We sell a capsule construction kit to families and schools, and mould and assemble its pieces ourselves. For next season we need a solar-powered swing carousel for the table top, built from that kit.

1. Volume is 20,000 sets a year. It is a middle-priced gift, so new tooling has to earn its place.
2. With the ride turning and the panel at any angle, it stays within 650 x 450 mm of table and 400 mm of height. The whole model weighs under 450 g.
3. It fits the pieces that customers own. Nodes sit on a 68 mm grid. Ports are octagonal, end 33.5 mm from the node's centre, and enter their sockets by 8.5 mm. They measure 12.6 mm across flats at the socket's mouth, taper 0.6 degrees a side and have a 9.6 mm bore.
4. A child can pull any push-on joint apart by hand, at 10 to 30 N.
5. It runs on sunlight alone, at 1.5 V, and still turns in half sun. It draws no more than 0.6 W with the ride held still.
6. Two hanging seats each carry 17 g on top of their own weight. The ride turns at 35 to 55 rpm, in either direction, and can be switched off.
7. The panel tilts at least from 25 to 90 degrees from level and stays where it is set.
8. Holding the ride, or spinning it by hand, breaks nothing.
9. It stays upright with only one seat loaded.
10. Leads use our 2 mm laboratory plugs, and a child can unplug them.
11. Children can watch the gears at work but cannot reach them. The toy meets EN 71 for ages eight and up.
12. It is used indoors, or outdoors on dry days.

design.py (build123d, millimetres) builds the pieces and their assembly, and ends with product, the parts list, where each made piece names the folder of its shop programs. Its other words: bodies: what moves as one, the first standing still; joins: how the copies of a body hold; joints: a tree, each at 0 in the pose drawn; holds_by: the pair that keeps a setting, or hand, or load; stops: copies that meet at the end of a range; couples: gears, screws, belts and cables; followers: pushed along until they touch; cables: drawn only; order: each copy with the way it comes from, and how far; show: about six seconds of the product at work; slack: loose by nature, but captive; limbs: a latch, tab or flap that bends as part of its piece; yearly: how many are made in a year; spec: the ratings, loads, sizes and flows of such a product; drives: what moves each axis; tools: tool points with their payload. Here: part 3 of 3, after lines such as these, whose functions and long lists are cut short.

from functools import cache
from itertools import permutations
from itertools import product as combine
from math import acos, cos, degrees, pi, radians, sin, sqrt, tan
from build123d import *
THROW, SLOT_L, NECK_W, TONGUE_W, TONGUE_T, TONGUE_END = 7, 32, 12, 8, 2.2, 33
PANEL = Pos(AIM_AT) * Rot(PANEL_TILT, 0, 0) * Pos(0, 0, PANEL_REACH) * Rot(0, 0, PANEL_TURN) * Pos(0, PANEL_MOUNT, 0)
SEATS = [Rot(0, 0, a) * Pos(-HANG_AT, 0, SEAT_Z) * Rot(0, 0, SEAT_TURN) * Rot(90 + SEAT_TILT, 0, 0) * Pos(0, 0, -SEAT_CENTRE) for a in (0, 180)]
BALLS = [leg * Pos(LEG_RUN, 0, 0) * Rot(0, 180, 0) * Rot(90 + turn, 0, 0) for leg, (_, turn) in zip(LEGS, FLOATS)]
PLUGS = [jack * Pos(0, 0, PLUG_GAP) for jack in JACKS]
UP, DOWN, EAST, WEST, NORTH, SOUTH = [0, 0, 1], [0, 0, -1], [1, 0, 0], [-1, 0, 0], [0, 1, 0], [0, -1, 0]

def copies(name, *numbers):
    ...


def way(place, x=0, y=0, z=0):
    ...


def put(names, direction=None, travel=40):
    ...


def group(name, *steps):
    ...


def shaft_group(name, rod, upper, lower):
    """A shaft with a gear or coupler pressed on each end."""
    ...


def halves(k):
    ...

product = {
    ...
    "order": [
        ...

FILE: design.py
        shaft_group("input", "Gear shaft-1", "Input pinion-1", "Input coupler-1"),
        shaft_group("output", "Gear shaft-2", "Coupler-1", "Output wheel-1"),
        group("clusters", put("First cluster-1"), put("Second cluster-1", WEST, 10)),
        group("reducer", put("Reducer cage-1"), put("@clusters", SOUTH), put(copies("Lay pin", 1, 2), UP, 32)),
        group("reducer capsule", put("Step half-2"), put(copies("Port plug", 1, 2), SOUTH), put("@reducer", SOUTH), put("@input", SOUTH), put("@output", SOUTH), put("Reducer cage-2", SOUTH), put("Lip half-2", SOUTH)),
        shaft_group("clutch", "Gear shaft-3", "Coupler-3", "Clutch spider-1"),
        group("sun", put("Sun shaft-1"), put("Sun gear-1", UP, 15)),
        group("ring set", put("Idler plate-1"), put(copies("Idler pin", 1, 2), DOWN, 15), put("@sun", UP, 25), put("Coupler-2", DOWN, 15), put(copies("Idler", 1, 2), UP, 10), put("Ring gear-1", UP, 10), put("@clutch", UP, 10)),
        group("ring capsule", put("Step half-3"), put(copies("Port plug", 3, 4), SOUTH), put("Ring cage-1", SOUTH), put("@ring set", SOUTH), put("Ring cage-2", SOUTH), put("Lip half-3", SOUTH)),
        shaft_group("through", "Through shaft-1", "Coupler-5", "Coupler-4"),
        group("top capsule", put("Step half-4"), put("@through", SOUTH), put("Lip half-4", SOUTH)),
        group("hub", put("Hub coupler-1"), put("Gear shaft-4", UP, 10), put("Hub carrier-1", UP, 30), put("Thrust washer-1", UP, 10), put("Hub-1", UP, 20)),
        *[group(f"float {k}", put(f"Ball half-{2 * k - 1}"), put(f"Ball half-{2 * k}", way(BALLS[k - 1], z=-1), 10), put(f"Leg-{k}", way(BALLS[k - 1], x=1), 15)) for k in (1, 2, 3)],
        group("board", put("Switch board-1"), put(copies("Socket", 3, 4, 5, 6), UP, 10)),
        group("switch block", put("Switch base-1"), put("Slider-1", UP, 15), put(copies("Wiper", 1, 2), UP, 10), put("@board", UP, 15), put("Switch lid-1", UP, 15), put(copies("Screw", 1, 2, 3, 4), DOWN, 18), put("Knob-1", SOUTH, 15)),
        group("swivel", put("Elbow-1"), put("Friction ring-1", WEST, 8), put("Swivel sleeve-1", WEST, 12), put("Pivot washer-1", WEST, 12), put("Pivot screw-1", WEST, 18)),
        group("solar panel", put("Panel frame-1"), put(["Solar cells-1", "Cell ribbon-1"], way(PANEL, z=-1), 12), put(copies("Socket", 7, 8), way(PANEL, z=-1), 12), put("Panel back-1", way(PANEL, z=-1), 12), put("@swivel", way(PANEL, z=-1), 12)),
        *[group(f"seat {k}", put(half), put(f"Seat cap-{k}", way(SEATS[k - 1], z=1), 12)) for k, half in enumerate(halves(5), 1)],
        put("Foot block-1"), put("Foot block-2", UP, 12), put("Outrigger-1", UP, 12),
        put("@motor capsule", UP, 15), put("Sleeve-1", UP, 15), put("@reducer capsule", UP, 15), put("Sleeve-2", UP, 15),
        put("@ring capsule", UP, 15), put("Sleeve-3", UP, 15), put("@top capsule", UP, 15), put("Sleeve-4", UP, 15),
        put("Side link-1", SOUTH, 15), put("Side link-2", NORTH, 15), put("Short link-1", WEST, 15), put("Short link-2", EAST, 15),
        put("Flanged sleeve-1", WEST, 15), put("@float 1", WEST, 15), put("@float 2", SOUTH, 15), put("@float 3", NORTH, 15),
        put("@switch block", UP, 15), put("@solar panel", EAST, 40),
        put("@hub", UP, 15), put("Crossarm-1", UP, 20), put("Nut-1", UP, 15),
        put("@seat 1", DOWN, 20), put("@seat 2", DOWN, 20),  # their loops are hung over the arm's end bosses
        *[put(f"@plug {k + 1}", way(plug, z=1), 14) for k, plug in enumerate(PLUGS)],
    ],
    "show": [
        {"move": {"panel": -18}, "seconds": 0.6},
        {"move": {"panel": 0}, "seconds": 0.7},
        {"move": {"switch": THROW}, "seconds": 0.4},
        {"move": {"arm": 180, "swing 1.tilt": 20, "swing 2.tilt": -20}, "seconds": 1.1},
        {"move": {"arm": 900}, "seconds": 2.7, "steady": True},
        {"move": {"switch": 0, "arm": 1080, "swing 1.tilt": 0, "swing 2.tilt": 0}, "seconds": 1.1},
    ],
    "spec": {"grams": 390, "volts": 1.5, "watts": 0.27},
}
